Warehouses and assembly halls keep goods on standing racks, and people now push them by hand. They need a low driverless vehicle that drives under a rack, lifts it clear of the floor, carries it away and sets it down. The top that bears the rack must turn, so that the vehicle can change heading while the rack keeps its own, or turn the rack to face a workplace.

It works indoors on dry, smooth floors, in zones closed to people (ISO 3691-4, confined zone). Magnetic guide tape and RFID floor tags are already laid, and the site has Wi-Fi. It must stop for obstacles ahead and have an emergency stop button. If it dies under a rack, staff must be able to lower the rack and push the vehicle out without opening it.

The maker is a small builder of industrial vehicles. It can machine, weld, cut and form metal, and has suppliers for castings, mouldings, gears, heat treatment, coatings, drives and controls.

| Item | Target or limit |
|---|---|
| Volume | 150 a year |
| Payload | 300 kg, centre up to 1.2 m above the floor and 100 mm off the middle |
| Racks in use | 1 m square, flat underside 430 mm above the floor, 920 mm clear between legs both ways |
| Lifting | rack feet at least 30 mm clear, within 8 s; held with power off |
| Turning the rack | endless; a quarter turn within 3 s |
| Travel speed | at least 1 m/s |
| Stop from top speed | within 0.8 m, without tipping |
| Floor | sills up to 5 mm |
| Vehicle mass | at most 180 kg |
| Running time | 4 h between charges |

## Design

**What a tall rack does to a low vehicle**

Lifting is the easy part: 300 kg plus about 34 kg of moving parts is 3.3 kN. Stopping is harder. From 1.18 m/s, a ramp of 1.2 m/s² takes 1.18² / 2.4 = 0.58 m. With the load 100 mm forward and 1.2 m up, that ramp puts 300 × 9.81 × 0.1 + 300 × 1.2 × 0.93 = 630 N m on the lift's guides. This moment shapes most of the vehicle, although the drives are set to a gentler 0.9 m/s² when laden.

**Fitting between the legs and under 430 mm**

To turn under a rack, the body must spin inside the legs. It is 836 × 612 mm with bowed ends, and its farthest point is 418 mm from the middle. The drive wheels stand at mid-length, so it turns about its own centre. Their motors and reducers lie in line across the vehicle with 24 mm between them, which largely sets the width.

The height is a stack: wheel motors under a base plate at 125 mm, then lift bearings, gear, carriage, slewing ring and load plate, to 404 mm. The battery stands behind the lift and the electrical panel in front.

| Choice | Taken | Weighed against it | Why that loses |
|---|---|---|---|
| Floor contact | drive wheel and front caster on a sprung rocker each side | all wheels fixed to the frame | a tyre over a 5 mm hollow hangs and drives nothing |
| Rocker pivot | 210 mm ahead of the axle | 130 mm ahead, for more tyre load | in a stop the load acts 238 mm forward and pulls 2.94 kN × 0.108 m = 318 N m over the pivots; the frame's weight gives back about 190 |
| Lift | one ball screw, four guide shafts | the screw alone | 630 N m puts a 7 kN couple into a 90 mm nut that is meant for thrust |
| Turning bearing | four-point slewing ring | plain thrust ring of equal size | 580 N m / 2.94 kN = 197 mm, outside its 96 mm radius, so one side lifts |

**Keeping the tyres pressed down**

A spring of 16 N/mm, squeezed 20 mm, presses each rocker's tail down with 320 N. Laden, the pivot carries about 1.1 kN. Moments about the front caster's contact give the tyre (1100 × 48 + 320 × 370 + 117 × 187) / 258 = 750 N. Stopping 470 kg at 1.2 m/s² needs 282 N from each tyre, a friction of 0.38; polyurethane on a dry floor gives 0.5 to 0.7.

The tail can rise 12 mm before it meets the base. That is 2.3°, or 8 mm at the axle against the frame. A rubber buffer ends the travel the other way.

Each 400 W servo gives 1.27 N m. Through 20:1 and losses this is 23 N m, or 307 N at a 75 mm radius. Pulling away at 0.5 m/s² takes 470 × 0.5 = 235 N from both wheels together, plus rolling drag. The reducer's own bearings carry the wheel.

**Lifting without bending the screw**

A 200 W servo drives 10:1, then a 24-tooth pinion on a 72-tooth gear, which turns the nut of a 32 × 10 screw. At 3000 rpm the carriage rises 16.6 mm/s. The thrust is 0.64 × 30 × 2π / 0.01 = 12 kN, about 9 kN after losses.

The carriage floats on the screw through a spherical washer and a sliding washer, so the four 25 mm shafts take the moment: 630 / 4 = 158 N m each, nominally about 200 MPa in the 20 mm spigot at the top. That leaves out the notch at its shoulder and the M8 screw's preload, so its fatigue strength has to be worked out before release. The shafts run through the full length of their 80 mm bronze bushes over the whole 60 mm stroke. Posts and pillar stand in five seats cut in one set-up in a bed that is screwed down, not welded.

The screw runs back under load, so the motor's brake must hold it. A sheet guard under the lift plate covers the gears up to full height.

**Turning the top**

A 300 kg rack 1 m square has about 53 kg m² with its offset. Reaching 60°/s in 1 s takes 55 N m. A 200 W servo through 50:1 and 120/20 teeth gives about 150 N m. No cable crosses this joint, so the turn is endless without a slip ring.

**Making 150 a year**

Flat blanks, bends and turned parts need no dedicated tools. Machining is kept mostly to the faces that locate something.

| Pieces | Material | Process and what it asks |
|---|---|---|
| Shell | 2 mm DC01 | laser, rolled, seam-welded, powder; short flats between radii |
| Base, rails, lugs | S235 plate, 50 × 30 × 3 tube | welded; pivot bores reamed in line afterwards |
| Rockers | 12 mm S235 | laser, welded; reducer seat milled |
| Lift bed, carriage, lift deck | S235, 15 and 12 mm | laser blanks; seats milled in one set-up |
| Pillar, posts | S235 tube | turned |
| Load and lift plates | 15 mm 6061-T6 | milled, anodised |
| Gear, pinions | 16MnCr5 | hobbed, case-hardened, bore ground |
| Pivot pins, nut sleeve | 42CrMo4 | turned |
| Guide shafts | hardened shafting | only the ends machined |
| Screwed-on brackets | 2 mm galvanised DX51D | laser and bent |

Servos, reducers, wheels, casters, bearings, ball screw, slewing ring and the electrics apart from the control board are bought. Casters are rated 250 kg; the worst load on one is about 1.6 kN.

**Power, stopping and rescue**

A 48 V, 25 Ah pack feeds four servo drives through a 63 A fuse, isolator and contactor; both wheels at peak take 51 A. The 24 V converter is fed ahead of the contactor, so a stop leaves the encoders alive. If the battery is cut off at speed, the brakes would close at once; a capacitor buffer on the base therefore carries the 3.7 A of the 24 V side for 2 s, and the longest ramp takes 1.1 s.

Each long side has a stop button, because with one alone a person on the far side would have to walk round the rack to reach it. The two are wired in series. Either ramps the drives down, then after 1.2 s a safety relay removes torque and the brakes close.

The isolator has a position that releases the wheel brakes for pushing. Another takes a portable pack through the charging socket to lower the lift.

Power cables run along the right rail and most signals along the left. The turn motor's cables hang in a U of 60 mm radius between a clamp on the bed and one on the carriage.

**Building and opening it**

Frame first, then the lift bed, rockers and casters. The sleeve, lift drive, screw, shafts, carriage and ring drop in from above. Battery, guard and lift plate follow, then the shell, held by four lifting eyes, the panel and the deck.

For service, eight screws and the screen's plug free the load plate and deck. Battery and panel then lift out. The pivot pins draw out inward, so a drive unit leaves from below with the shell on.

**Check against the brief**

- Payload 300 kg: met for lifting, with 3.3 kN needed and about 9 kN available; stopping with it 100 mm off the middle is to be tested.
- Rack fit: met; 404 mm high under 430, an 836 mm circle in 920.
- Feet clear: met with a central load; the top reaches 464 mm, so 34 mm. With the load 100 mm off the middle, play and bending tilt the rack, so its lowest foot is to be tested.
- Lifting time: met; the fast 50 mm takes 3 s, which leaves 5 s for 10 mm of creep at the ends.
- Held with power off: met by the brake, which sees about 0.17 N m; a servo's holding brake is sized for at least the rated torque, here 0.64 N m.
- Quarter turn: met, about 2.5 s; endless.
- Speed: met, 1.18 m/s forward when empty and 1.0 m/s laden.
- Stop: to be tested with the load 100 mm forward. Braking takes 0.58 m empty and, at the laden settings below, 0.56 m, which leaves at least 0.22 m for reaction.
- Sills of 5 mm: to be tested, and only rolling, not from rest. Halted against one, it must back off and take a run at it. Whether the site leaves room for that is still to be asked of the buyer; if not, it needs larger casters.
- Mass: to be weighed; about 170 kg now, which leaves 10 kg for the crank and the camera.
- Four hours: to be tested; 1200 Wh, used down to 20 %, allows 240 W on average.
- Guide tape, floor tags and Wi-Fi: met, by two tape sensors, a tag reader and a radio.
- Obstacles ahead: met at the scanner's height, about 148 mm above the floor; missed for things wholly below or above that, which pass unseen. A depth camera in the nose must cover those; its view past the rack has to be worked out.
- Emergency stop: met, with a button on each side.
- Rescue: met for a flat or failed battery; missed if the lift's motor, its drive or a wheel's, the contactor, the safety relay, the control board, the 24 V converter or its buffer fails. A hand crank through the shell must turn the lift gear down against the brake, and the rescue pack must open the wheel brakes by a 24 V lead of its own; the crank's torque has to be worked out.

Weak spots, of which the last two wait on the buyer:

- With the load 100 mm forward, the moment that keeps the rear casters down in a stop is close to zero, so this needs a test. If power fails at speed with the load more than about 70 mm off, casters may lift and the frame nods onto its stops. Against that, the 24 V buffer holds the wheel brakes open, and the wheels' drives are set to ramp down on what their motors feed back instead of tripping on low voltage; cutting the battery off at speed tests both. The lift's drive still trips and closes its brake at once, because a rising lift feeds nothing back.
- A rack whose centre is 100 mm off begins to rock on the 400 mm load plate at 9.81 × 100 / 736 = 1.33 m/s², little above the 1.2 ramp. Whenever the lift is up, the drives are therefore set to 1.0 m/s and 0.9 m/s², and the relay's delay of 1.2 s outlasts that ramp: it stops in 1.0² / 1.8 = 0.56 m, with the load acting 100 + 1125 × 0.9 / 9.81 = 203 mm forward, inside the pivots.
- The scanner detects obstacles but is not safety-rated, so the closed zone is essential; how its entrances are guarded has yet to be settled with the buyer.
- Nothing watches the rear or flanks, so reversing and spinning are held to 0.3 m/s. That softens a knock but doesn't prevent it: if the buyer expects obstacles there, the empty rear slot must take a second scanner and the flanks need sensors too.

The model that follows has no crank, no 24 V lead of the wheel brakes' own and no depth camera yet. All three hold up its release, as does the fatigue check of the guide shafts' spigots.

design.py (build123d, millimetres) builds the pieces and their assembly, and ends with product, the parts list, where each made piece names the folder of its shop programs. Its other words: bodies: what moves as one, the first standing still; joins: how the copies of a body hold; joints: a tree, each at 0 in the pose drawn; stops: copies that meet at the end of a range; couples: gears, screws, belts and cables; rolls: how it runs on the floor; springs: their two ends; cables: drawn only; order: each copy with the way it comes from, and how far; show: about six seconds of the product at work; along: threaded on before the wire is fixed; carries: the load of its use; yearly: how many are made in a year; spec: the ratings, loads, sizes and flows of such a product; turn: leaves its place by turning; drives: what moves each axis; tools: tool points with their payload. Part 1 of 4:

FILE: design.py
"""Under-rack lifting AGV with a turning load plate. The front is -x, the push buttons are on the left side, -y."""
import math

from build123d import *


# ---- Stock and fasteners
SHEET, BEND_R = 2, 2
PITCH = {3: 0.5, 4: 0.7, 5: 0.8, 6: 1, 8: 1.25, 12: 1.75, 16: 2}
CLEAR = {3: 3.4, 4: 4.5, 5: 5.5, 6: 6.6, 8: 9}
KEY_SIZE = {3: 2.5, 4: 3, 5: 4, 6: 5, 8: 6}
CAP_HEAD = {3: 5.5, 4: 7, 5: 8.5, 6: 10, 8: 13}  # ISO 4762
SINK_D = 17.92  # ISO 10642 M8
CLINCH = {3: (4.2, 6.3, 1.5), 4: (5.4, 7.9, 2)}  # self-clinching nuts: hole, body, height
LEAD_IN = 0.5

# ---- Shell
LENGTH, WIDTH, SKIRT_Z, DECK_Z = 836, 612, 32, 365
END_R, CORNER_R = 340, 125
ROLL_FLAT = 3  # straight between two rolled radii
END_X = LENGTH / 2 - END_R
END_ANGLE = math.degrees(math.asin((WIDTH / 2 - CORNER_R) / math.hypot(END_R - CORNER_R, ROLL_FLAT)) - math.atan2(ROLL_FLAT, END_R - CORNER_R))
CORNER_X = END_X + (END_R - CORNER_R) * math.cos(math.radians(END_ANGLE)) - ROLL_FLAT * math.sin(math.radians(END_ANGLE))
CORNER_Y = WIDTH / 2 - CORNER_R
INSIDE_R, INSIDE_Y = END_R - SHEET, WIDTH / 2 - SHEET
SLOT_Z, SLOT_H, SLOT_ANGLE = 111, 76, 42
SLOT_X = END_X + INSIDE_R * math.cos(math.radians(SLOT_ANGLE))
SLOT_Y = INSIDE_R * math.sin(math.radians(SLOT_ANGLE))
SHELF_X = 326
CORNER_RELIEF, TACK_D, TACK_PITCH, TACKS = 10, 5, 29, 15
ANTENNA_AT, ANTENNA_D, ANTENNA_H = (358, -60), 40, 10
RECESS_L, RECESS_H, RECESS_R, RECESS_Z, RECESS_DEPTH = 266, 72, 20, 278, 22
RECESS_Y = WIDTH / 2 - RECESS_DEPTH
RECESS_LAND = 6
LAMP_ANGLE, LAMP_SPAN, LAMP_Z, LAMP_H = 25.2, 28.6, 307.5, 31
LAMP_L, LAMP_SCREW_X = 165, 62
LAMP_SEAT_R, LAMP_BRACKET_W, LAMP_BRACKET_X = 312, 44, 90
LEDGE_T, LEDGE_W = 4, 26
SHELL_LUG_W, SHELL_LUG_L, SHELL_LUG_X, EYE_Y = 34, 62, 172, 258  # the lifting eyes hold the lugs down, midway between rail and shell
CABLE_HOLE, GROMMET_D = 12, 20  # a 12 mm square plug passes a grommet's hole

# ---- Deck
DECK_T, DECK_GAP = 3, 1.5
DECK_UNDER = DECK_Z - DECK_T
WELL, WELL_R = 424, 50
WELL_PLATE, WELL_PLATE_R, WELL_GAP = 480, 25, 2.5
WELL_SCREW_OUT, WELL_SCREW_SIDE, WELL_SCREW_CORNER = 229, 91, 217
DRAIN, DRAIN_D = (150, -193), 6
RIM_INSET, RIM_SIDE_X, RIM_END_ANGLE, RIM_CORNER_ANGLE = 16, 76, 30, 70
SCREEN_X, SCREEN_L, SCREEN_W = -312, 106, 129
SCREEN_SCREWS = (100, 179)
SCREEN_DEPTH, SCREEN_VESA, SCREEN_BRACKET_W = 32, 75, 116  # VESA 75 on the screen's back

# ---- Controls; the holes are 22.3 to IEC 60947-5-1
PANEL_HOLE, BUTTON_Z, BUTTON_X, BUTTON_PITCH, STOP_X = 22.3, 281, -37.5, 45, -99
BUTTON_H, BEZEL_D, LENS_D, STOP_D, STOP_H = 15, 29.5, 23, 40, 21
LEGEND_W, LEGEND_DROP, LEGEND_T = 29, 30, 0.8
BUTTONS_X = [BUTTON_X + k * BUTTON_PITCH for k in range(4)]
GAUGE_X, ISOLATOR_X, CHARGE_X = -38, 35, 88  # the right side's stop button stands at STOP_X too
GAUGE_CUT, GAUGE_SCREWS = (40, 22), 52
ISOLATOR_W, ISOLATOR_PLATE_T, KNOB_D = 64, 3, 30
ISOLATOR_DEPTH, ISOLATOR_SCREWS, ISOLATOR_SHAFT, ISOLATOR_SHAFT_L, ISOLATOR_HOLE = 72, 48, 6, 18, 12  # a cam switch of size S1
BLOCK_DEPTH = 46
SCANNER_X, SCANNER_W, SCANNER_H, SCANNER_BACK = -372, 58, 72, 34
SCANNER_BAND_D, SCANNER_BAND_Z = 62, (34, 40)
SCANNER_SCREWS, SCANNER_PLUG_Z = 32, 27

# ---- Load plate and lift plate
PLATE_T, LIFT_PLATE_Z, PLATE_GAP = 15, 363, 11
LOAD_Z = LIFT_PLATE_Z + PLATE_T + PLATE_GAP
LOAD_SIZE, LOAD_WAIST, LOBE_R = 400, 350, 50
ACCESS_D, LOAD_SCREWS, LOAD_SCREW_SUNK = 25, 256, 0.2
MIDDLE_X, MIDDLE_D, SMALL_PITCH, SMALL_D = 25, 6, 32, 3
LIFT_PLATE, LIFT_PLATE_R = 364, 46
GUIDE_CIRCLE, GUIDE_ANGLE = 330, 60
CAP_D, CAP_T, CAP_SUNK = 30, 7, 5.5
RING_HOLE = 236
GUARD_H, GUARD_LUG_W = 68, 40
GUARD, GUARD_R = LIFT_PLATE - 2 * SHEET, LIFT_PLATE_R - SHEET  # inside; its outside is flush with the lift plate, so no edge comes down on a finger

# ---- Frame
BASE_Z, BASE_T, BASE_X, BASE_INSET = 125, 8, 322, 6
BASE_TOP = BASE_Z + BASE_T
NOTCH_X, NOTCH_Y = 66, 210
TAPE_CABLE_AT, READER_CABLE_AT, HORN_CABLE_AT = (-258, -25), (140, -110), (140, -150)
BATTERY_WINDOW = (56, 200)
RAIL_W, RAIL_H, RAIL_WALL, RAIL_R, RAIL_L, RAIL_Y = 30, 50, 3, 4.5, 600, 197
RAIL_TOP = BASE_TOP + RAIL_H
ARCH_W = WIDTH / 2 - BASE_INSET - RAIL_Y - RAIL_W / 2
ARCH_Y = RAIL_Y + (RAIL_W + ARCH_W) / 2
CROSS_L, CROSS_X = 410, 85

# ---- Running gear. The rear casters are fast to the frame. On each side a rocker carries the drive wheel and the front caster, and a spring presses its tail down.
# The frame stands on the pivots and the rear casters, 482 apart; a tyre bears 590 N empty and 750 N laden
WHEEL_D, WHEEL_W, WHEEL_Y = 150, 50, 265
AXLE_Z = WHEEL_D / 2
CORE_D, CORE_HOLLOW, WEB_T, WHEEL_PILOT, WHEEL_CIRCLE = 120, 96, 12, 40, 56
REDUCER_PILOT, REDUCER_FLANGE, REDUCER_FLANGE_T, REDUCER_SCREWS, REDUCER_L, REDUCER_OUT = 80, 90, 8, 74, 84, 22
CASTER_X, REAR_CASTER_X, CASTER_REACH, CASTER_H, CASTER_D, CASTER_TRAIL = 280, 272, 60, 105, 75, 22  # reach: from the inside of the rocker
CASTER_PLATE, CASTER_SCREWS, CASTER_PLATE_T = (80, 100), (58, 78), 5
CASTER_RELIEF, CASTER_PAD_T, CASTER_THREAD = 44, BASE_Z - CASTER_H, 13
ROCKER_Y, ROCKER_T, ROCKER_H, PIVOT_X, TAIL_X, TAIL_TOP = 232, 12, 96, -210, 94, 38
ARM_TAB, BEAM_DROP, WELD_PLAY = 60, 26, 0.4
BEAM_TOP = CASTER_H + ROCKER_T - AXLE_Z  # above the pivots
HUB_D, HUB_BORE, HUB_L, COLLAR_D, COLLAR_T = 34, 22, 50, 40, 3
BUSH_L, BUSH_FLANGE_D, BUSH_FLANGE_T, BUSH_PRESS = 17, 29, 3, 0.04
PIN_D, PIN_PLAY, PIN_THREAD, END_PLAY = 16, 0.05, 10, 0.6
LUG_W, LUG_T, LUG_TAB = 36, 12, (24, 6)
OUTER_LUG = HUB_L / 2 + BUSH_FLANGE_T + END_PLAY / 2
INNER_LUG = -OUTER_LUG - LUG_T
KEEPER, KEEPER_T, KEEPER_EDGE, KEEPER_SCREWS, KEEPER_PLAY = (34, 20), 4, 5, 18, 0.2  # edge: above the pin's axis
SPRING_X, SPRING_D, SPRING_WIRE, SPRING_COILS, SPRING_FREE, SPRING_FITTED = 112, 28, 3.5, 6.5, 70, 50  # 16 N/mm, 320 N as fitted
SPRING_SEAT_W, SPRING_SEAT_T, SPRING_SEAT_FORK, SPRING_SEAT_HOLE = 36, 6, 14, 18
SPRING_Z = BASE_Z - SPRING_FITTED
SPRING_BOLT_D, SPRING_BOLT_L, SPRING_BOLT_HEAD, SPRING_BOLT_THREAD = 16, 80, (24, 11), (12, 18)  # ISO 7379
BUFFER_D, BUFFER_H, BUFFER_SQUEEZE, BUFFER_WASHER_T = 30, 10, 2.5, 3
BUFFER_Z = BASE_Z - SPRING_BOLT_L + BUFFER_WASHER_T
WASHER_D, WASHER_T = 22, 2

# ---- Servos with a 60 mm flange, and their small reducers
SERVO_W, SERVO_SPIGOT, SERVO_CIRCLE, SERVO_FLANGE_T, SERVO_SHAFT, SERVO_SHAFT_L = 60, 50, 70, 8, 14, 30
WHEEL_SERVO_L, AXIS_SERVO_L, SERVO_PLUGS, PLUG_H = 130, 108, (42, 13), 10
GEARBOX_PILOT, GEARBOX_CIRCLE, GEARBOX_COLLAR, GEARBOX_SHAFT, GEARBOX_SHAFT_L = 40, 52, 5, 14, 32
TURN_PILOT, TURN_PILOT_H, TURN_CIRCLE, TURN_COLLAR, TURN_SHAFT, TURN_SHAFT_L = 50, 8, 70, 10, 16, 33
ELBOW_W, ELBOW_Z, TURN_ELBOW_Z, ELBOW_Y = 62, 68, 104, 62
CLAMP_X, CLAMP_Z, CLAMP_SEAT = 11.5, 16, 5  # the screw of a reducer's clamping hub
KEY_W, KEY_DEPTH = 5, 2.3  # DIN 6885
WHEEL_RATIO, LIFT_RATIO, TURN_RATIO = 20, 10, 50

# ---- Lift
STROKE, LEAD = 60, 10
MODULE, BACKLASH, LIFT_TEETH, LIFT_PINION_TEETH, GEAR_T = 2, 0.12, 72, 24, 20
LIFT_CENTRES, LIFT_DRIVE_ANGLE = MODULE * (LIFT_TEETH + LIFT_PINION_TEETH) / 2, 155
BED_T, BED_D, BED_ARM, BED_BORE, BED_CIRCLE = 15, 124, 64, 60, 180
SEAT_DEPTH, POST_PLAY, PILLAR_PLAY, FOOT_SUNK, FOOT_THREAD = 3, 0.03, 0.12, 6, 16
SEAT_Z = BASE_TOP + BED_T - SEAT_DEPTH
PILLAR_D, PILLAR_NECK, PILLAR_BORE, PILLAR_HEAD, PILLAR_CIRCLE = 118, 108, 88, 44, 107
BEARING_TOP, CLAMP_GAP = 252, 0.4  # the outer rings stand proud of the pillar, so the lift deck clamps them
BEARING_BORE, BEARING_D, BEARING_W = 60, 95, 18  # 7012
LIFT_DECK_T, LIFT_DECK_RECESS, LIFT_DECK_D, LIFT_DECK_BORE, NOSE_R = 12, 3, 130, 86, 34
LIFT_DECK_Z = BEARING_TOP - LIFT_DECK_RECESS
SLEEVE_FLANGE_D, SLEEVE_FLANGE_T, SLEEVE_SHOULDER_D, SLEEVE_SHOULDER_T, SLEEVE_L, SLEEVE_PITCH = 82, 16, 70, 4, 72, 2
GEAR_Z = BEARING_TOP + SLEEVE_SHOULDER_T + SLEEVE_FLANGE_T
NUT_D, NUT_L, NUT_FLANGE_D, NUT_FLATS, NUT_FLANGE_T, NUT_CIRCLE = 50, 90, 80, 62, 12, 65  # 32 x 10 ball nut to DIN 69051-5, form B
NUT_TOP = GEAR_Z + GEAR_T + NUT_FLANGE_T
# The carriage floats on the screw, which so takes thrust only: a spherical washer lets it tilt, a PTFE-faced washer lets it shift, and a slotted arm keeps the screw from turning
SCREW_D, JOURNAL_D, JOURNAL_FLOAT, JOURNAL_FLATS, SCREW_END = 32, 22, 3, 17, (16, 12)
STOP_BLOCK_D, STOP_BLOCK_H, STOP_WASHER_D, STOP_WASHER_T = 48, 12, 44, 10
SPHERE_R, SPHERE_D, SPHERE_BORE, SPHERE_H, CONE_SLOPE = 32, 44, 25, 8.2, 30  # DIN 6319 C, in a cone of 120 degrees
THRUST_BORE, THRUST_T, COUPLING_H = 26, 1.5, 18
SPHERE_FOOT = math.sqrt(SPHERE_R ** 2 - (SPHERE_BORE / 2) ** 2)  # under the sphere's centre
TORQUE_ARM_L, TORQUE_ARM_T, TORQUE_ARM_R, TORQUE_ARM_GAP, TORQUE_ARM_PLAY = 58, 6, (20, 12), 1, 0.3
CARRIAGE_Z, CARRIAGE_T, CARRIAGE_R, ARM_R = NUT_TOP + COUPLING_H, 12, 119, 24
JOURNAL_L = COUPLING_H + CARRIAGE_T + TORQUE_ARM_GAP
SCREW_NECK = JOURNAL_L + TORQUE_ARM_T - 1
CARRIAGE_TOP = CARRIAGE_Z + CARRIAGE_T
POST_D, POST_BORE, POST_L, VENT_D, VENT_Z = 48, 28, 163, 4, 40
GUIDE_D, SPIGOT_D, SPIGOT_FLATS, SPIGOT_FLATS_L = 25, 20, 16, 14.5
GUIDE_L = CARRIAGE_Z - SEAT_Z - 1  # a loose shaft stands on the bed, 1 mm under its place
GUIDE_BUSH_D, GUIDE_BUSH_L, GUIDE_BUSH_FLANGE, GUIDE_PLAY = 32, 80, (40, 4), 0.12  # the press takes 0.03 of the play
SPIGOT_L = LIFT_PLATE_Z + PLATE_T - CAP_SUNK - 1 - CARRIAGE_Z
SPACER_D, SPACER_L = 30, LIFT_PLATE_Z - LEDGE_T - CARRIAGE_TOP
FLAG_Y, FLAG_W, FLAG_L, FLAG_SCREWS, FLAG_SCREW_Y = 119, 40, 128, 22, 104
SENSOR_D, SENSOR_L, SENSOR_GAP, SENSOR_Y, LIMITS_Z = 12, 50, 2, 146, (200, 250)  # M12 x 1

# ---- Turntable
RING_TEETH, TURN_PINION_TEETH, RING_TEETH_W = 120, 20, 17
TURN_CENTRES = MODULE * (RING_TEETH + TURN_PINION_TEETH) / 2
RING_D, RACE_D, RING_BORE, RING_STEP, INNER_RING_H = 228, 192, 150, 5, 35
OUTER_CIRCLE, INNER_CIRCLE, ZERO_ANGLE, DOWEL_D, DOWEL_PRESS = 212, 170, -35, 6, 0.03
DIAMOND_D, DIAMOND_SHANK, DIAMOND_HEAD, DIAMOND_SUNK = 5.85, 10, 10, 1  # the shank ends under the ring's seat, and the round dowel enters first
ZERO_GAP = 1  # from the zero sensor to the ring, half its range
SPIDER_T, SPIDER_D, SPIDER_BORE, SPIDER_ARM, SPIDER_FILLET, SPIDER_PLAY = 8, 240, 184, 40, 20, 0.5
RING_H = LOAD_Z - CARRIAGE_TOP
PINION_HUB_D = 28
LIFT_PINION_Z = (GEAR_Z - 1 - LIFT_DECK_Z - GEARBOX_COLLAR, GEAR_Z + GEAR_T + 1 - LIFT_DECK_Z - GEARBOX_COLLAR)
TURN_PINION_Z = (CARRIAGE_T + RING_STEP - 1 - TURN_COLLAR, CARRIAGE_T + RING_STEP + RING_TEETH_W - TURN_COLLAR)

# ---- Battery and electrics
BATTERY, BATTERY_X, STRAP_W, STRAP_SCREW_Y, TRAY_Y, TRAY_H, PAD_T = (130, 300, 196), 250, 50, 167, 178, 26, 6
PAD_L, PAD_SQUEEZE, HANDLE, HANDLE_Y = 150, 2, (100, 56, 34), 108
PANEL_X, PANEL_W, PANEL_H, PANEL_FOOT, PANEL_SCREW_X, PANEL_SCREWS_Y = -200, 350, 200, 22, -188, (-155, 0, 155)  # a driver passes the lift plate, and the panel lifts out with its units
PANEL_WINDOW, PANEL_WINDOW_AT = (74, 18), (107, 153)
EAR = 10  # from a unit's case to its screw
DRIVE, DRIVES_Y, DRIVE_Z = (30, 110, 80), (20, 55, 90, 125), 236  # left, right, lift, turn
MOTOR_PLUG, ENCODER_PLUG = (7, -55, 60), (-7, -55, 32)
CONTACTOR, CONTACTOR_AT = (30, 46, 60), (159, 280)
BUS_BLOCK, BUS_BLOCK_AT, BUS_PITCH = (30, 64, 60), (159, 192), 15
CONVERTER, CONVERTER_AT = (60, 52, 40), (-140, 186)
RELAY, RELAY_AT = (60, 52, 70), (-77, 186)
RADIO, RADIO_AT = (40, 52, 28), (-24, 186)
FUSE, FUSE_AT = (26, 50, 30), (236, 240)
PRECHARGE, PRECHARGE_AT = (30, 50, 30), (-236, 240)
CHOPPER, CHOPPER_AT = (60, 50, 60), (-106, 257)
SUPPLY_BUFFER, SUPPLY_BUFFER_AT = (60, 50, 70), (-106, -257)
HORN, HORN_AT = (50, 50, 36), (186, -130)  # under the base, open to the floor; its threads lie inboard of the side rail
BOARD, BOARD_R, BOARD_T, BOARD_SCREWS, BOARD_AT, STANDOFF_L = (160, 96), 3, 1.6, (150, 86), (-88, 279), 10
BOARD_PLUGS = {"buttons": (50, 38), "zero": (26, 38), "rear lamps": (12, 38), "front lamps": (0, 38), "screen": (-16, 38), "limits": (-40, 38), "can": (-62, 38),
               "supply": (60, -38), "reader": (35, -39), "tape": (18, -38), "relay": (-20, -38), "battery": (-44, -38), "radio": (-62, -38), "horn": (72, -6)}
LOOM_Z, LOOM_D, LOOM_CLIPS_X = 199, 16, (-150, 60, 170)
CABLE_TIES = ((180 - GUIDE_ANGLE, -140, 246), (-GUIDE_ANGLE, 150, 260))  # post, side of the post, height
MOTOR_LOOP, SENSOR_LOOP = 10, 4.5
MOTOR_CABLE_D, ENCODER_CABLE_D = 7, 5
FLEX_R, FLEX_Y, FLEX_LOW = 60, 100, 155  # the turn motor's cables hang in a U of 8.5 diameters' radius between two clamps
GRIP, GRIP_Z, GRIP_PITCH, GRIP_FOOT = (20, 32, 14), 266, 18, 17  # the clamps
GRIP_FACES = [s * FLEX_R - GRIP[2] / 2 for s in (-1, 1)]
TAPE_X, TAPE_Z, TAPE, TAPE_BRACKET_W, TAPE_SCREWS, TAPE_LEG = -316, 35, (40, 170, 20), 120, 90, 22
READER_X, READER_W = 156, 110


def polar(radius, angle, centre=(0, 0)):
    return centre[0] + radius * math.cos(math.radians(angle)), centre[1] + radius * math.sin(math.radians(angle))


def circle_of(diameter, count, start=0):
    return [polar(diameter / 2, start + k * 360 / count) for k in range(count)]


def corners(length, width, centre=(0, 0)):
    return [(centre[0] + sx * length / 2, centre[1] + sy * width / 2) for sx in (-1, 1) for sy in (-1, 1)]


def mirrored(x, y):
    return corners(2 * x, 2 * y)


def swing(x, z, rise):
    """Degrees that the rocker swings while its point (x, z), from the wheel's axle, rises by so much."""
    return math.degrees(math.asin((z + rise) / math.hypot(x - PIVOT_X, z)) - math.atan2(z, x - PIVOT_X))


# ---- The rocker's travel: 2.3 degrees each way are 10 mm at the wheel, over a bump or into a dip of the floor. A pitching frame ends on the rubber buffer
BUMP = swing(TAIL_X, TAIL_TOP, BASE_Z - AXLE_Z - TAIL_TOP)
SPRING_SEAT_Z = SPRING_Z - SPRING_SEAT_T
DROOP = swing(SPRING_X + BUFFER_D / 2, SPRING_SEAT_Z - AXLE_Z, BUFFER_Z + BUFFER_H - BUFFER_SQUEEZE - SPRING_SEAT_Z)

# ---- Hole patterns
GUIDES = mirrored(*polar(GUIDE_CIRCLE / 2, GUIDE_ANGLE))
MIDDLE_HOLES, SMALL_HOLES = [(s * MIDDLE_X, 0) for s in (-1, 1)], [(MIDDLE_X + s * SMALL_PITCH / 2, 0) for s in (-1, 1)]
CASTERS = [(x, s * (ROCKER_Y - ROCKER_T / 2 - CASTER_REACH)) for x in (-CASTER_X, REAR_CASTER_X) for s in (-1, 1)]
LUG_SLOTS = [(PIVOT_X, s * (ROCKER_Y + y + LUG_T / 2)) for s in (-1, 1) for y in (INNER_LUG, OUTER_LUG)]
KEEPER_HOLES = [(s * KEEPER_SCREWS / 2, KEEPER_EDGE + KEEPER[1] / 2) for s in (-1, 1)]
SPRING_HOLES = [(SPRING_X, s * ROCKER_Y) for s in (-1, 1)]
RIM_ENDS = [(s * (LENGTH / 2 - RIM_INSET), 0) for s in (-1, 1)]
RIM_HOLES = (RIM_ENDS + mirrored(RIM_SIDE_X, WIDTH / 2 - RIM_INSET) + mirrored(*polar(END_R - RIM_INSET, RIM_END_ANGLE, (END_X, 0)))
             + mirrored(*polar(CORNER_R - RIM_INSET, RIM_CORNER_ANGLE, (CORNER_X, CORNER_Y))))
RIM_SCREWS = RIM_HOLES[:4]  # the other ten rim holes stand open
WELL_SCREWS = mirrored(WELL_SCREW_OUT, WELL_SCREW_SIDE) + mirrored(WELL_SCREW_SIDE, WELL_SCREW_OUT) + mirrored(WELL_SCREW_CORNER, WELL_SCREW_CORNER)
EYE_HOLES = mirrored(SHELL_LUG_X, EYE_Y)
BED_HOLES = mirrored(*polar(BED_CIRCLE / 2, GUIDE_ANGLE))
POST_FOOT, PILLAR_FOOT = circle_of((POST_D + POST_BORE) / 2, 4, 45), circle_of((PILLAR_NECK + PILLAR_BORE) / 2, 6)
POST_HOLES = [(x + u, y + v) for x, y in GUIDES for u, v in POST_FOOT]
PILLAR_HOLES = circle_of((PILLAR_NECK + PILLAR_BORE) / 2, 6, LIFT_DRIVE_ANGLE)
NUT_HOLES = [polar(NUT_CIRCLE / 2, side + angle) for side in (0, 180) for angle in (-45, 0, 45)]
STRAP_HOLES = [(BATTERY_X, s * STRAP_SCREW_Y) for s in (-1, 1)]
PANEL_HOLES = [(PANEL_SCREW_X, y) for y in PANEL_SCREWS_Y]
SENSOR_HOLES = [(0, s * TAPE_SCREWS / 2) for s in (-1, 1)]
TAPE_HOLES = [(x, y) for x in (TAPE_X + TAPE_LEG, -TAPE_X - TAPE_LEG, READER_X - TAPE_LEG) for _, y in SENSOR_HOLES]
LIMIT_HOLES = [(s * FLAG_SCREWS / 2, TAPE_LEG - SENSOR_Y) for s in (-1, 1)]
FLAG_HOLES = [(s * FLAG_SCREWS / 2, -FLAG_SCREW_Y) for s in (-1, 1)]
FUSE_HOLES, PRECHARGE_HOLES = ([(x + s * (size[1] / 2 + EAR), y) for s in (-1, 1)] for size, (x, y) in ((FUSE, FUSE_AT), (PRECHARGE, PRECHARGE_AT)))
CHOPPER_HOLES, HORN_HOLES, SUPPLY_BUFFER_HOLES = ([(x, y + s * (size[1] / 2 + EAR)) for s in (-1, 1)]
                                                  for size, (x, y) in ((CHOPPER, CHOPPER_AT), (HORN, HORN_AT), (SUPPLY_BUFFER, SUPPLY_BUFFER_AT)))
STAND_HOLES, HANGER_HOLES = ([(x, FLEX_Y + s * GRIP_PITCH / 2) for s in (-1, 1)] for x in (GRIP_FACES[0] + GRIP_FOOT, GRIP_FACES[1] - GRIP_FOOT))
BASE_GROMMETS = [(PANEL_X - out, y - across) for y in DRIVES_Y[:2] for across, _, out in (MOTOR_PLUG, ENCODER_PLUG)] + [TAPE_CABLE_AT, READER_CABLE_AT, HORN_CABLE_AT]
SERVO_HOLES = circle_of(SERVO_CIRCLE, 4, 45)
GEARBOX_HOLES, TURN_HOLES = circle_of(GEARBOX_CIRCLE, 4, 45), circle_of(TURN_CIRCLE, 4, 45)
REDUCER_HOLES = corners(REDUCER_SCREWS, REDUCER_SCREWS)
INNER_HOLES, OUTER_HOLES = circle_of(INNER_CIRCLE, 8, 22.5), circle_of(OUTER_CIRCLE, 8, 22.5)
DOWELS = [*circle_of(INNER_CIRCLE, 2), (-TORQUE_ARM_L, 0)]
ZERO_AT = polar(OUTER_CIRCLE / 2, ZERO_ANGLE)
UNITS = [*((DRIVE, (y, DRIVE_Z)) for y in DRIVES_Y), (CONTACTOR, CONTACTOR_AT), (BUS_BLOCK, BUS_BLOCK_AT), (CONVERTER, CONVERTER_AT), (RELAY, RELAY_AT), (RADIO, RADIO_AT)]
UNIT_HOLES = [(y, z + s * (size[1] / 2 + EAR)) for size, (y, z) in UNITS for s in (-1, 1)]
STANDOFFS = corners(*BOARD_SCREWS, BOARD_AT)
LAMP_HOLES, GAUGE_HOLES = ([(s * x, 0) for s in (-1, 1)] for x in (LAMP_SCREW_X, GAUGE_SCREWS / 2))

# ---- Mid-lines of the bent pieces, as (x, z); each is extruded along y
HALF = SHEET / 2
LAMP_LEG = math.sqrt(INSIDE_R ** 2 - (LAMP_BRACKET_X + HALF) ** 2) - LAMP_SEAT_R
LAMP_BRACKET_PATH = [(-LAMP_BRACKET_X, LAMP_LEG), (-LAMP_BRACKET_X, -HALF), (LAMP_BRACKET_X, -HALF), (LAMP_BRACKET_X, LAMP_LEG)]
HAT = [(SCREEN_SCREWS[1] / 2 + 9, -HALF), (SCREEN_W / 2 + 6, -HALF), (SCREEN_W / 2 + 6, DECK_T - SCREEN_DEPTH - HALF)]
SCREEN_BRACKET_PATH = [(-x, z) for x, z in HAT] + HAT[::-1]
STRAP = [(TRAY_Y, HALF), (BATTERY[1] / 2 + SHEET + HALF, HALF), (BATTERY[1] / 2 + SHEET + HALF, BATTERY[2] + PAD_T - PAD_SQUEEZE + HALF)]
STRAP_PATH = [(-x, z) for x, z in STRAP] + STRAP[::-1]
TRAY_X = BATTERY[0] / 2 + 0.5 + HALF
TRAY_PATH = [(-TRAY_X, TRAY_H), (-TRAY_X, HALF), (TRAY_X, HALF), (TRAY_X, TRAY_H)]
PANEL_PATH = [(HALF, PANEL_H), (HALF, HALF), (PANEL_FOOT, HALF)]
ARCH_PATH = [(-NOTCH_X - SHEET, 0), (-NOTCH_X - SHEET, RAIL_H - HALF), (NOTCH_X + SHEET, RAIL_H - HALF), (NOTCH_X + SHEET, 0)]
TAPE_DROP = BASE_Z - TAPE_Z - TAPE[2]
TAPE_BRACKET_PATH = [(TAPE_LEG + 10, -HALF), (0, -HALF), (0, HALF - TAPE_DROP), (-TAPE_LEG - 20, HALF - TAPE_DROP)]
LIMIT_BRACKET_PATH = [(HALF, LIMITS_Z[1] + 16 - BASE_TOP), (HALF, HALF), (-TAPE_LEG - 10, HALF)]
FLAG_PATH = [(FLAG_SCREW_Y - FLAG_Y - 8, -HALF), (-HALF, -HALF), (-HALF, -FLAG_L)]
STAND_PATH = [(-HALF, GRIP_Z + GRIP[0] / 2 - BASE_TOP - BED_T), (-HALF, HALF), (GRIP_FOOT + 9, HALF)]
HANGER_PATH = [(-HALF, GRIP_Z - GRIP[0] / 2 - CARRIAGE_Z), (-HALF, -HALF), (-GRIP_FOOT - 9, -HALF)]


def stepped(*steps, chamfer=LEAD_IN):
    """A turned outline (r, z) from steps (diameter, z from, z to), with both ends broken; a negative chamfer is a bore's."""
    points = [(d / 2, z) for d, *span in steps for z in span]
    (r0, z0), (r1, z1) = points[0], points[-1]
    return [(r0 - chamfer, z0), (r0, z0 + abs(chamfer)), *points[1:-1], (r1, z1 - abs(chamfer)), (r1 - chamfer, z1)]


def bored(*steps):
    return stepped(*steps, chamfer=-LEAD_IN)


# ---- Outlines of the turned pieces
HUB_OUT = stepped((HUB_D, -HUB_L / 2, ROCKER_T / 2), (COLLAR_D, ROCKER_T / 2, ROCKER_T / 2 + COLLAR_T), (HUB_D, ROCKER_T / 2 + COLLAR_T, HUB_L / 2))
HUB_IN = bored((HUB_BORE, -HUB_L / 2, HUB_L / 2))
BUSH_OUT = stepped((BUSH_FLANGE_D, -BUSH_FLANGE_T, 0), (HUB_BORE + BUSH_PRESS, 0, BUSH_L))
BUSH_IN = bored((PIN_D + 0.03, -BUSH_FLANGE_T, BUSH_L))
PIN_START, PIN_END = INNER_LUG - 2 * KEEPER_T - 1, OUTER_LUG + LUG_T + 1
PIN_OUT, PIN_SLOT = stepped((PIN_D - PIN_PLAY, PIN_START, PIN_END), chamfer=1), (INNER_LUG - KEEPER_T - KEEPER_PLAY, INNER_LUG + KEEPER_PLAY)
PILLAR_L, PILLAR_SEAT = BEARING_TOP - CLAMP_GAP - SEAT_Z, 2 * BEARING_W - CLAMP_GAP
PILLAR_OUT = stepped((PILLAR_NECK, 0, PILLAR_L - PILLAR_HEAD - 5), (PILLAR_D, PILLAR_L - PILLAR_HEAD, PILLAR_L))
PILLAR_IN = bored((PILLAR_BORE, 0, PILLAR_L - PILLAR_SEAT), (BEARING_D, PILLAR_L - PILLAR_SEAT, PILLAR_L))
SLEEVE_SEAT = -SLEEVE_FLANGE_T - SLEEVE_SHOULDER_T
SLEEVE_RELIEF = (SLEEVE_SEAT - 2 * BEARING_W - 3, SLEEVE_SEAT - 2 * BEARING_W + 1)
SLEEVE_OUT = stepped((BEARING_BORE, -SLEEVE_L, SLEEVE_SEAT), (SLEEVE_SHOULDER_D, SLEEVE_SEAT, -SLEEVE_FLANGE_T), (SLEEVE_FLANGE_D, -SLEEVE_FLANGE_T, 0), chamfer=1)
SLEEVE_IN = bored((NUT_D + 0.04, -SLEEVE_L, 0))
POST_OUT = stepped((POST_D, 0, POST_L))
POST_IN = bored((POST_BORE, 0, POST_L - GUIDE_BUSH_L), (GUIDE_BUSH_D, POST_L - GUIDE_BUSH_L, POST_L))
GUIDE_BUSH_OUT = stepped((GUIDE_BUSH_D + BUSH_PRESS, GUIDE_BUSH_FLANGE[1] - GUIDE_BUSH_L, 0), (GUIDE_BUSH_FLANGE[0], 0, GUIDE_BUSH_FLANGE[1]))
GUIDE_BUSH_IN = bored((GUIDE_D + GUIDE_PLAY, GUIDE_BUSH_FLANGE[1] - GUIDE_BUSH_L, GUIDE_BUSH_FLANGE[1]))
GUIDE_OUT = stepped((GUIDE_D, -GUIDE_L, 0), (SPIGOT_D - 0.06, 0, SPIGOT_L), chamfer=1)
SPACER_OUT, SPACER_IN = stepped((SPACER_D, 0, SPACER_L)), bored((SPIGOT_D + 0.5, 0, SPACER_L))
CAP_OUT = stepped((CAP_D - 0.4, 0, CAP_T))
CAP_IN = [(CLEAR[8] / 2, 0), (CLEAR[8] / 2, CAP_T - (SINK_D - CLEAR[8]) / 2), (SINK_D / 2, CAP_T)]
CONE_APEX, CONE_RISE = COUPLING_H - THRUST_T - SPHERE_H + SPHERE_FOOT - SPHERE_R / math.cos(math.radians(CONE_SLOPE)), math.tan(math.radians(CONE_SLOPE))
STOP_BLOCK_OUT, STOP_BLOCK_R = stepped((STOP_BLOCK_D, 0, STOP_BLOCK_H)), (JOURNAL_D + 0.1) / 2
STOP_BLOCK_IN = [(STOP_BLOCK_R + LEAD_IN, 0), (STOP_BLOCK_R, LEAD_IN), (STOP_BLOCK_R, CONE_APEX + STOP_BLOCK_R * CONE_RISE), ((STOP_BLOCK_H - CONE_APEX) / CONE_RISE, STOP_BLOCK_H)]
STOP_WASHER_OUT, STOP_WASHER_IN = stepped((STOP_WASHER_D, 0, STOP_WASHER_T)), bored((CLEAR[8], 0, STOP_WASHER_T))
GEAR_OUT, GEAR_IN = stepped((MODULE * (LIFT_TEETH + 2), 0, GEAR_T), chamfer=0.8), bored((NUT_D + 0.04, 0, GEAR_T))


def pinion_outline(teeth, span, shaft):
    outside = stepped((PINION_HUB_D, 0, span[0] - 1), (MODULE * (teeth + 2), *span), chamfer=0.8)
    outside.insert(3, (PINION_HUB_D / 2 + 1, span[0]))  # eases the hub's corner for the quench
    return outside, bored((shaft + 0.02, 0, span[1]))


# ---- Sketches and features that several pieces share
def plan(inset):
    """The body's outline from above, set in from the shell's outside."""
    big, small, centre, corner = END_R - inset, CORNER_R - inset, (END_X, 0), (CORNER_X, CORNER_Y)
    with BuildSketch() as outline:
        with BuildLine():
            for sx in (-1, 1):
                ThreePointArc([(sx * x, y) for x, y in (polar(big, a, centre) for a in (-END_ANGLE, 0, END_ANGLE))])
                for sy in (-1, 1):
                    Line([(sx * x, sy * y) for x, y in (polar(big, END_ANGLE, centre), polar(small, END_ANGLE, corner))])
                    ThreePointArc([(sx * x, sy * y) for x, y in (polar(small, a, corner) for a in (END_ANGLE, (END_ANGLE + 90) / 2, 90))])
                Line((-CORNER_X, sx * (CORNER_Y + small)), (CORNER_X, sx * (CORNER_Y + small)))
        make_face()
    return outline.sketch


def strip(path):
    """The section of a bent sheet along its mid-line."""
    with BuildSketch() as section:
        with BuildLine():
            FilletPolyline(*path, radius=BEND_R + HALF)
        trace(line_width=SHEET)
    return Plane.XZ * section.sketch


def section(outside, inside=None):
    """Half the section of a turned piece."""
    with BuildSketch(Plane.XZ) as half:
        Polygon(*outside, *(inside or [(0, outside[0][1]), (0, outside[-1][1])])[::-1], align=None)
    return half.sketch


def gear_outline(teeth):
    """Involute spur teeth, 20 degrees, with a tooth on +x."""
    pitch = MODULE * teeth / 2
    base, tip, root = pitch * math.cos(math.radians(20)), pitch + MODULE, pitch - 1.25 * MODULE

    def half(r):
        roll = math.acos(min(base / r, 1))
        return math.degrees((math.pi * MODULE / 2 - BACKLASH) / (2 * pitch) + math.tan(math.radians(20)) - math.radians(20) - math.tan(roll) + roll)

    toe = root + 0.3 * MODULE
    heel = half(toe) + math.degrees(0.25 * MODULE / root)
    with BuildLine() as tooth:
        for s in (-1, 1):
            Line(polar(root, s * heel), polar(toe, s * half(toe)))
            ThreePointArc([polar(r, s * half(r)) for r in (toe, pitch, tip)])
        Line(polar(tip, -half(tip)), polar(tip, half(tip)))
        Line(polar(root, heel), polar(root, 360 / teeth - heel))
    return Face(Wire([edge.rotate(Axis.Z, k * 360 / teeth) for k in range(teeth) for edge in tooth.edges()]))


def pear(big, small, apart):
    """Two circles, the small one on +x, and their tangents."""
    lean = math.degrees(math.acos((big - small) / apart))
    with BuildSketch() as outline:
        with BuildLine():
            back = CenterArc((0, 0), big, lean, 360 - 2 * lean)
            nose = CenterArc((apart, 0), small, -lean, 2 * lean)
            Line(back @ 1, nose @ 0)
            Line(nose @ 1, back @ 0)
        make_face()
    return outline.sketch


def hoop(length, width, radius):
    """A sheet's section round a rounded rectangle."""
    with BuildSketch() as band:
        RectangleRounded(length + 2 * SHEET, width + 2 * SHEET, radius + SHEET)
        RectangleRounded(length, width, radius, mode=Mode.SUBTRACT)
    return band.sketch


def holes(points, diameter, plane=Plane.XY, depth=None):
    with Locations([plane * Pos(*point) for point in points]):
        Hole(diameter / 2, depth)


def tapped(points, size, depth, plane=Plane.XY):
    """Blind threads, drilled two pitches deeper."""
    holes(points, size, plane, depth)
    holes(points, round(size - PITCH[size] + 0.01, 1), plane, depth + 2 * PITCH[size])


def rod(diameter, start, end, mode=Mode.ADD, plane=Plane.XY):
    with Locations(plane * Pos(0, 0, (start + end) / 2)):
        Cylinder(diameter / 2, abs(end - start), mode=mode)


def block(length, width, start, end, at=(0, 0), mode=Mode.ADD, plane=Plane.XY):
    with Locations(plane * Pos(*at, (start + end) / 2)):
        Box(length, width, abs(end - start), mode=mode)


def top(z):
    return Plane.XY.offset(z)


def under(z):
    return Plane((0, 0, z), x_dir=(1, 0, 0), z_dir=(0, 0, -1))


# ======== Shell and deck
def make_shell():
    with BuildPart() as shell:
        extrude(top(SKIRT_Z) * (plan(0) - plan(SHEET)), DECK_Z - SKIRT_Z)
        with BuildSketch(Plane.XZ), Locations((0, RECESS_Z)):
            RectangleRounded(RECESS_L, RECESS_H, RECESS_R)
        extrude(amount=WIDTH, both=True, mode=Mode.SUBTRACT)
        windows = [(0, 2 * SLOT_ANGLE, SLOT_Z, SLOT_H), *((s * LAMP_ANGLE, LAMP_SPAN, LAMP_Z - LAMP_H / 2, LAMP_H) for s in (-1, 1))]
        for angle, span, z, height in windows:
            with BuildSketch(top(z)):
                with PolarLocations(END_X, 2):
                    Polygon((0, 0), polar(2 * END_R, angle - span / 2), polar(2 * END_R, angle + span / 2), align=None)
            extrude(amount=height, mode=Mode.SUBTRACT)
    return shell.part


def make_deck_ledge():  # the rear half
    with BuildPart() as ledge:
        extrude(plan(SHEET) - plan(SHEET + LEDGE_W), LEDGE_T)
        split(bisect_by=Plane.YZ.offset(0.5))
        holes([(x, y) for x, y in RIM_HOLES if x > 0], 4)
    return ledge.part


def make_slot_shelf(points=(), diameter=None):
    with BuildPart() as shelf:
        with BuildSketch():
            with Locations((END_X, 0)):
                Circle(INSIDE_R)
            with Locations((SHELF_X, 0)):
                Rectangle(END_R, 2 * SLOT_Y + 6, align=(Align.MIN, Align.CENTER), mode=Mode.INTERSECT)
        extrude(amount=SHEET)
        if points:
            holes(points, diameter)
    return shelf.part


def make_scanner_shelf():
    return make_slot_shelf(corners(SCANNER_SCREWS, SCANNER_SCREWS, (-SCANNER_X, 0)), CLEAR[3])


def make_slot_roof():  # an antenna hangs under it, outside the steel
    return make_slot_shelf([ANTENNA_AT], SENSOR_D + 0.5)


def make_slot_back(scanner=False):
    with BuildPart() as back:
        with BuildSketch():
            Rectangle(2 * SLOT_Y, SLOT_H, align=(Align.CENTER, Align.MIN))
            with Locations(corners(2 * SLOT_Y, SLOT_H, (0, SLOT_H / 2))):
                Circle(CORNER_RELIEF, mode=Mode.SUBTRACT)
            with GridLocations(TACK_PITCH, 0, TACKS, 1):  # the row of tack welds along its foot, drawn as their seats
                Circle(TACK_D / 2, mode=Mode.SUBTRACT)
        extrude(amount=SHEET)
        if scanner:
            holes([(0, SCANNER_PLUG_Z)], GROMMET_D)
    return back.part


def make_scanner_back():
    return make_slot_back(scanner=True)


def make_recess_wall():
    with BuildPart() as wall:
        extrude(hoop(RECESS_L, RECESS_H, RECESS_R), RECESS_DEPTH - SHEET)
    return wall.part

def recess_floor():
    with BuildSketch() as outline:
        RectangleRounded(RECESS_L + 2 * RECESS_LAND, RECESS_H + 2 * RECESS_LAND, RECESS_R + RECESS_LAND)
    return outline.sketch


def make_button_panel():
    with BuildPart() as panel:
        extrude(recess_floor(), -SHEET)
        holes([(x, BUTTON_Z - RECESS_Z) for x in (STOP_X, *BUTTONS_X)], PANEL_HOLE)
    return panel.part


def make_service_panel():
    with BuildPart() as panel:
        extrude(recess_floor(), -SHEET)
        holes([(-x, 0) for x in (STOP_X, CHARGE_X)], PANEL_HOLE)
        holes([(-ISOLATOR_X, 0)], ISOLATOR_HOLE)
        holes(corners(ISOLATOR_SCREWS, ISOLATOR_SCREWS, (-ISOLATOR_X, 0)), CLEAR[4])
        block(*GAUGE_CUT, -SHEET, 0, (-GAUGE_X, 0), Mode.SUBTRACT)
        holes([(x - GAUGE_X, y) for x, y in GAUGE_HOLES], CLINCH[3][0])
    return panel.part


def make_lamp_bracket():
    with BuildPart() as bracket:
        extrude(strip(LAMP_BRACKET_PATH), LAMP_BRACKET_W / 2, both=True)
        holes(LAMP_HOLES, CLINCH[4][0])
        holes([(0, 0)], CABLE_HOLE)
    return bracket.part


def make_shell_lug():
    with BuildPart() as lug:
        block(SHELL_LUG_W, SHELL_LUG_L, 0, LEDGE_T, (0, INSIDE_Y - EYE_Y - SHELL_LUG_L / 2))
        fillet(lug.edges().filter_by(Axis.Z).group_by(Axis.Y)[0], 8)
        holes([(0, 0)], CLEAR[8])
    return lug.part


def make_deck():
    with BuildPart() as deck:
        extrude(plan(SHEET + DECK_GAP), DECK_T)
        with BuildSketch():
            RectangleRounded(WELL, WELL, WELL_R)
            with Locations((SCREEN_X, 0)):
                Rectangle(SCREEN_L, SCREEN_W)
        extrude(amount=DECK_T, mode=Mode.SUBTRACT)
        holes(RIM_HOLES + WELL_SCREWS + corners(*SCREEN_SCREWS, (SCREEN_X, 0)), CLEAR[4])
    return deck.part


def make_well_plate():
    with BuildPart() as plate:
        with BuildSketch():
            RectangleRounded(WELL_PLATE, WELL_PLATE, WELL_PLATE_R)
            RectangleRounded(LIFT_PLATE + 2 * WELL_GAP, LIFT_PLATE + 2 * WELL_GAP, LIFT_PLATE_R + WELL_GAP, mode=Mode.SUBTRACT)  # the deck lifts off over the lift plate
        extrude(amount=DECK_T)
        holes(WELL_SCREWS, CLINCH[4][0])
        holes([DRAIN], DRAIN_D)
    return plate.part


def make_screen_bracket():
    with BuildPart() as bracket:
        extrude(strip(SCREEN_BRACKET_PATH), SCREEN_BRACKET_W / 2, both=True)
        holes(corners(*SCREEN_SCREWS[::-1]), CLINCH[4][0])
        holes(corners(SCREEN_VESA, SCREEN_VESA), CLEAR[4])
        holes([(0, 0)], 3 * CABLE_HOLE)
    return bracket.part


# ======== Load plate, lift plate and turntable
def lobes():
    """Four round lobes, joined by hollow arcs that are tangent to them."""
    lobe = LOAD_SIZE / 2 - LOBE_R
    step = LOAD_WAIST / 2 - lobe
    hollow = (step ** 2 + lobe ** 2 - LOBE_R ** 2) / (2 * (LOBE_R - step))
    lean = math.degrees(math.asin(lobe / (hollow + LOBE_R)))
    with BuildSketch() as outline:
        with BuildLine():
            for turn in range(0, 360, 90):
                here, before = (polar(lobe * math.sqrt(2), turn + s * 45) for s in (1, -1))
                ThreePointArc(polar(LOBE_R, turn + lean, before), polar(LOAD_WAIST / 2, turn), polar(LOBE_R, turn - lean, here))
                ThreePointArc([polar(LOBE_R, turn + a, here) for a in (-lean, 45, 90 + lean)])
        make_face()
    return outline.sketch


def spider_outline(grow=0):
    """A ring with four arms that reach the load plate's screws."""
    with BuildSketch() as outline:
        Circle(SPIDER_D / 2 + grow)
        for angle in (45, -45):
            SlotCenterToCenter(LOAD_SCREWS * math.sqrt(2), SPIDER_ARM + 2 * grow, rotation=angle)
        fillet([v for v in outline.vertices() if abs(math.hypot(v.X, v.Y) - SPIDER_D / 2 - grow) < 0.01 and abs(v.Y) > 1], SPIDER_FILLET - grow)
        Circle(SPIDER_BORE / 2 - grow, mode=Mode.SUBTRACT)
    return outline.sketch


def make_load_plate():
    with BuildPart() as plate:
        extrude(lobes(), PLATE_T)
        extrude(spider_outline(SPIDER_PLAY), SPIDER_T, mode=Mode.SUBTRACT)  # the spider lies flush, so no arm sweeps the gap between the plates
        holes(GUIDES, ACCESS_D)
        holes(MIDDLE_HOLES, MIDDLE_D)
        holes(SMALL_HOLES, SMALL_D)
        with Locations(top(PLATE_T)), GridLocations(LOAD_SCREWS, LOAD_SCREWS, 2, 2):
            CounterSinkHole(CLEAR[8] / 2, SINK_D / 2 + LOAD_SCREW_SUNK, counter_sink_angle=90)
    return plate.part


def make_lift_plate():
    with BuildPart() as plate:
        with BuildSketch():
            RectangleRounded(LIFT_PLATE, LIFT_PLATE, LIFT_PLATE_R)
            Circle(RING_HOLE / 2, mode=Mode.SUBTRACT)
        extrude(amount=PLATE_T)
        with Locations(top(PLATE_T)), Locations(GUIDES):
            CounterBoreHole(SPIGOT_D / 2, CAP_D / 2, CAP_SUNK)
    return plate.part


def make_lift_guard():  # hangs under the lift plate and closes the gears off over the whole stroke
    with BuildPart() as guard:
        extrude(hoop(GUARD, GUARD, GUARD_R), GUARD_H)
    return guard.part


def make_guard_lug():  # clamped between spacer and lift plate; it holds the guide shaft by its flats while the cap screw is turned
    with BuildPart() as lug:
        with BuildSketch():
            Circle(GUARD_LUG_W / 2)
            Rectangle(GUARD_LUG_W, GUARD / 2 - abs(GUIDES[0][1]), align=(Align.CENTER, Align.MIN))
            RectangleRounded(SPIGOT_FLATS + 1.5, SPIGOT_D + 2, 3, mode=Mode.SUBTRACT)
        extrude(amount=LEDGE_T)
    return lug.part


def make_spider():
    with BuildPart() as spider:
        extrude(spider_outline(), SPIDER_T)
        with Locations(top(SPIDER_T)), Locations(OUTER_HOLES):
            CounterSinkHole(CLEAR[8] / 2, SINK_D / 2, counter_sink_angle=90)
        holes(corners(LOAD_SCREWS, LOAD_SCREWS), 8)
    return spider.part


def make_carriage():
    with BuildPart() as carriage:
        with BuildSketch() as outline:
            Circle(CARRIAGE_R)
            for x, y in GUIDES:
                SlotCenterPoint((x / 2, y / 2), (x, y), 2 * ARM_R)
            with Locations((TURN_CENTRES - NOSE_R, 0)):
                RectangleRounded(4 * NOSE_R, 2 * NOSE_R, 8)
            fillet([v for v in outline.vertices() if abs(math.hypot(v.X, v.Y) - CARRIAGE_R) < 0.01 and abs(v.Y) > 1], 12)
        extrude(amount=CARRIAGE_T)
        holes(circle_of(96, 4, 45), 38)
        holes(GUIDES, SPIGOT_D)
        holes([(0, 0)], JOURNAL_D + JOURNAL_FLOAT)
        holes([(TURN_CENTRES, 0)], TURN_PILOT)
        holes([(TURN_CENTRES + x, y) for x, y in TURN_HOLES], CLEAR[5])
        holes(INNER_HOLES, 8)
        holes(DOWELS, DOWEL_D - DOWEL_PRESS)
        holes(FLAG_HOLES + HANGER_HOLES, 5)
        holes([ZERO_AT], SENSOR_D)
    return carriage.part


def make_cap():
    with BuildPart() as cap:
        revolve(section(CAP_OUT, CAP_IN), Axis.Z)
    return cap.part


def make_spacer():
    with BuildPart() as spacer:
        revolve(section(SPACER_OUT, SPACER_IN), Axis.Z)
    return spacer.part


def pinion(teeth, span, shaft):
    with BuildPart() as gear:
        extrude(gear_outline(teeth), span[1], dir=(0, 0, 1))
        rod(PINION_HUB_D + 2, 0, span[1])
        revolve(section(*pinion_outline(teeth, span, shaft)), Axis.Z, mode=Mode.INTERSECT)
        block(shaft / 2, KEY_W, 0, span[1], (shaft / 4 + KEY_DEPTH, 0), Mode.SUBTRACT)
    return gear.part


def make_turn_pinion():
    return pinion(TURN_PINION_TEETH, TURN_PINION_Z, TURN_SHAFT)


# ======== Lift
def make_lift_pinion():
    return pinion(LIFT_PINION_TEETH, LIFT_PINION_Z, GEARBOX_SHAFT)


def make_lift_gear():
    with BuildPart() as gear:
        extrude(gear_outline(LIFT_TEETH), GEAR_T, dir=(0, 0, 1))
        revolve(section(GEAR_OUT, GEAR_IN), Axis.Z, mode=Mode.INTERSECT)
        holes(NUT_HOLES, CLEAR[8])
    return gear.part


def make_nut_sleeve():  # M60 x 2 at the lower end
    with BuildPart() as sleeve:
        revolve(section(SLEEVE_OUT, SLEEVE_IN), Axis.Z)
        with BuildSketch(top(SLEEVE_RELIEF[0])):
            Circle(BEARING_BORE)
            Circle(BEARING_BORE / 2 - 0.75 * SLEEVE_PITCH, mode=Mode.SUBTRACT)
        extrude(amount=SLEEVE_RELIEF[1] - SLEEVE_RELIEF[0], mode=Mode.SUBTRACT)
        tapped(NUT_HOLES, 8, 10.5)
    return sleeve.part


def make_lift_bed():  # its five seats set the pillar and the posts square and to pitch; it is never welded
    with BuildPart() as bed:
        with BuildSketch() as outline:
            Circle(BED_D / 2)
            for angle in (GUIDE_ANGLE, -GUIDE_ANGLE):
                SlotCenterToCenter(GUIDE_CIRCLE, BED_ARM, rotation=angle)
            fillet([v for v in outline.vertices() if math.hypot(v.X, v.Y) < BED_CIRCLE / 2 and abs(v.Y) > 1], 12)
            Circle(BED_BORE / 2, mode=Mode.SUBTRACT)
        extrude(amount=BED_T)
        holes([(0, 0)], PILLAR_NECK + PILLAR_PLAY, top(BED_T), SEAT_DEPTH)
        holes(GUIDES, POST_D + POST_PLAY, top(BED_T), SEAT_DEPTH)
        holes(PILLAR_HOLES + POST_HOLES, CLEAR[5])
        holes([(x, -y) for x, y in PILLAR_HOLES + POST_HOLES], CAP_HEAD[5] + 1.5, under(0), FOOT_SUNK)
        holes(BED_HOLES, 8)
        holes(STAND_HOLES, 5)
    return bed.part


def make_pillar():
    with BuildPart() as pillar:
        revolve(section(PILLAR_OUT, PILLAR_IN), Axis.Z)
        tapped(circle_of(PILLAR_CIRCLE, 6, 30), 5, 13, top(PILLAR_L))
        tapped(PILLAR_FOOT, 5, FOOT_THREAD, under(0))
    return pillar.part


def make_lift_deck():  # holds the bearings' outer rings down and carries the lift's gearmotor
    with BuildPart() as deck:
        extrude(pear(LIFT_DECK_D / 2, NOSE_R, LIFT_CENTRES), LIFT_DECK_T)
        holes([(0, 0)], LIFT_DECK_BORE)
        rod(PILLAR_D + 0.1, 0, LIFT_DECK_RECESS, Mode.SUBTRACT)
        holes(circle_of(PILLAR_CIRCLE, 6, 30) + [(LIFT_CENTRES + x, y) for x, y in GEARBOX_HOLES], CLEAR[5])
        holes([(LIFT_CENTRES, 0)], GEARBOX_PILOT)
    return deck.part


def make_torque_arm():  # clamped on the screw's flats, clear above the carriage; its slot takes a dowel of the carriage
    with BuildPart() as arm:
        extrude(pear(*TORQUE_ARM_R, TORQUE_ARM_L), TORQUE_ARM_T)
        with BuildSketch():
            Circle((JOURNAL_D + TORQUE_ARM_PLAY) / 2)
            Rectangle(2 * JOURNAL_D, JOURNAL_FLATS + TORQUE_ARM_PLAY, mode=Mode.INTERSECT)
            with Locations((TORQUE_ARM_L, 0)):
                SlotCenterToCenter(JOURNAL_FLOAT + 1, DOWEL_D + TORQUE_ARM_PLAY)
        extrude(amount=TORQUE_ARM_T, mode=Mode.SUBTRACT)
    return arm.part


def make_stop_block():  # its cone seats the spherical washer
    with BuildPart() as stop:
        revolve(section(STOP_BLOCK_OUT, STOP_BLOCK_IN), Axis.Z)
    return stop.part


def make_stop_washer():
    with BuildPart() as washer:
        revolve(section(STOP_WASHER_OUT, STOP_WASHER_IN), Axis.Z)
    return washer.part


VENT = Plane((POST_D / 2, 0, VENT_Z), z_dir=(1, 0, 0))


def make_guide_post():
    with BuildPart() as post:
        revolve(section(POST_OUT, POST_IN), Axis.Z)
        tapped(POST_FOOT, 5, FOOT_THREAD, under(0))
        holes([(0, 0)], VENT_D, VENT, POST_D / 2)
    return post.part


def make_guide_shaft():
    with BuildPart() as shaft:
        revolve(section(GUIDE_OUT), Axis.Z)
        for s in (-1, 1):
            block(SPIGOT_D, SPIGOT_D, SPIGOT_L - SPIGOT_FLATS_L, SPIGOT_L, (s * (SPIGOT_FLATS + SPIGOT_D) / 2, 0), Mode.SUBTRACT)
        tapped([(0, 0)], 8, 20, top(SPIGOT_L))
    return shaft.part


def make_flag():
    with BuildPart() as flag:
        extrude(strip(FLAG_PATH), FLAG_W / 2, both=True)
        holes([(-y - FLAG_Y, x) for x, y in FLAG_HOLES], CLEAR[5])
    return flag.part


def make_limit_bracket():
    with BuildPart() as bracket:
        extrude(strip(LIMIT_BRACKET_PATH), FLAG_W / 2, both=True)
        holes([(-y - SENSOR_Y, x) for x, y in LIMIT_HOLES], CLEAR[5])
        holes([(0, z - BASE_TOP) for z in LIMITS_Z], SENSOR_D + 0.5, Plane.YZ)
    return bracket.part


def grip_bracket(path, foot, height):
    with BuildPart() as bracket:
        extrude(strip(path), GRIP[1] / 2 + 1, both=True)
        holes([(foot, s * GRIP_PITCH / 2) for s in (-1, 1)], CLEAR[5])
        holes([(0, height)], CLINCH[4][0], Plane.YZ)
    return bracket.part


def make_cable_stand():  # on the lift bed, for the fixed end of the turn motor's loop
    return grip_bracket(STAND_PATH, GRIP_FOOT, GRIP_Z - BASE_TOP - BED_T)


def make_cable_hanger():  # under the carriage, for the moving end
    return grip_bracket(HANGER_PATH, -GRIP_FOOT, GRIP_Z - CARRIAGE_Z)


# ======== Frame
def make_base_plate():
    with BuildPart() as base:
        extrude(plan(BASE_INSET), BASE_T)
        block(2 * BASE_X, WIDTH, 0, BASE_T, mode=Mode.INTERSECT)
        with BuildSketch():
            with Locations([(0, s * (NOTCH_Y + WIDTH / 4)) for s in (-1, 1)]):
                RectangleRounded(2 * NOTCH_X, WIDTH / 2, 12)
            with Locations((BATTERY_X, 0)):
                RectangleRounded(*BATTERY_WINDOW, 20)
            with Locations(LUG_SLOTS):
                Rectangle(LUG_TAB[0] + WELD_PLAY, LUG_T + WELD_PLAY)
        extrude(amount=BASE_T, mode=Mode.SUBTRACT)
        holes(BED_HOLES, CLEAR[8])
        holes(SPRING_HOLES, SPRING_BOLT_THREAD[0])
        holes(EYE_HOLES, 8)
        holes(STRAP_HOLES + PANEL_HOLES, 6)
        holes(TAPE_HOLES + LIMIT_HOLES, 5)
        holes(FUSE_HOLES + PRECHARGE_HOLES + CHOPPER_HOLES + HORN_HOLES + SUPPLY_BUFFER_HOLES, 4)
        holes(BASE_GROMMETS, GROMMET_D)
    return base.part


def box_tube(width, height, length):
    with BuildPart() as tube:
        with BuildSketch(Plane.YZ):
            RectangleRounded(width, height, RAIL_R)
            RectangleRounded(width - 2 * RAIL_WALL, height - 2 * RAIL_WALL, RAIL_R - RAIL_WALL, mode=Mode.SUBTRACT)
        extrude(amount=length / 2, both=True)
    return tube.part


def make_side_rail():
    return box_tube(RAIL_W, RAIL_H, RAIL_L)


def make_cross_rail():
    return box_tube(RAIL_H, RAIL_W, CROSS_L)


def make_outer_lug():  # its tab stands in a slot of the base; both lugs have one bore, reamed in one pass from outboard
    with BuildPart() as lug:
        with BuildSketch():
            Circle(LUG_W / 2)
            Rectangle(LUG_W, BASE_Z - AXLE_Z, align=(Align.CENTER, Align.MIN))
            Rectangle(LUG_TAB[0], BASE_Z - AXLE_Z + LUG_TAB[1], align=(Align.CENTER, Align.MIN))
        extrude(amount=LUG_T)
        holes([(0, 0)], PIN_D)
    return lug.part


def make_pivot_lug():  # the inner one, which carries the keeper
    with BuildPart() as lug:
        add(make_outer_lug())
        holes(KEEPER_HOLES, 5)
    return lug.part
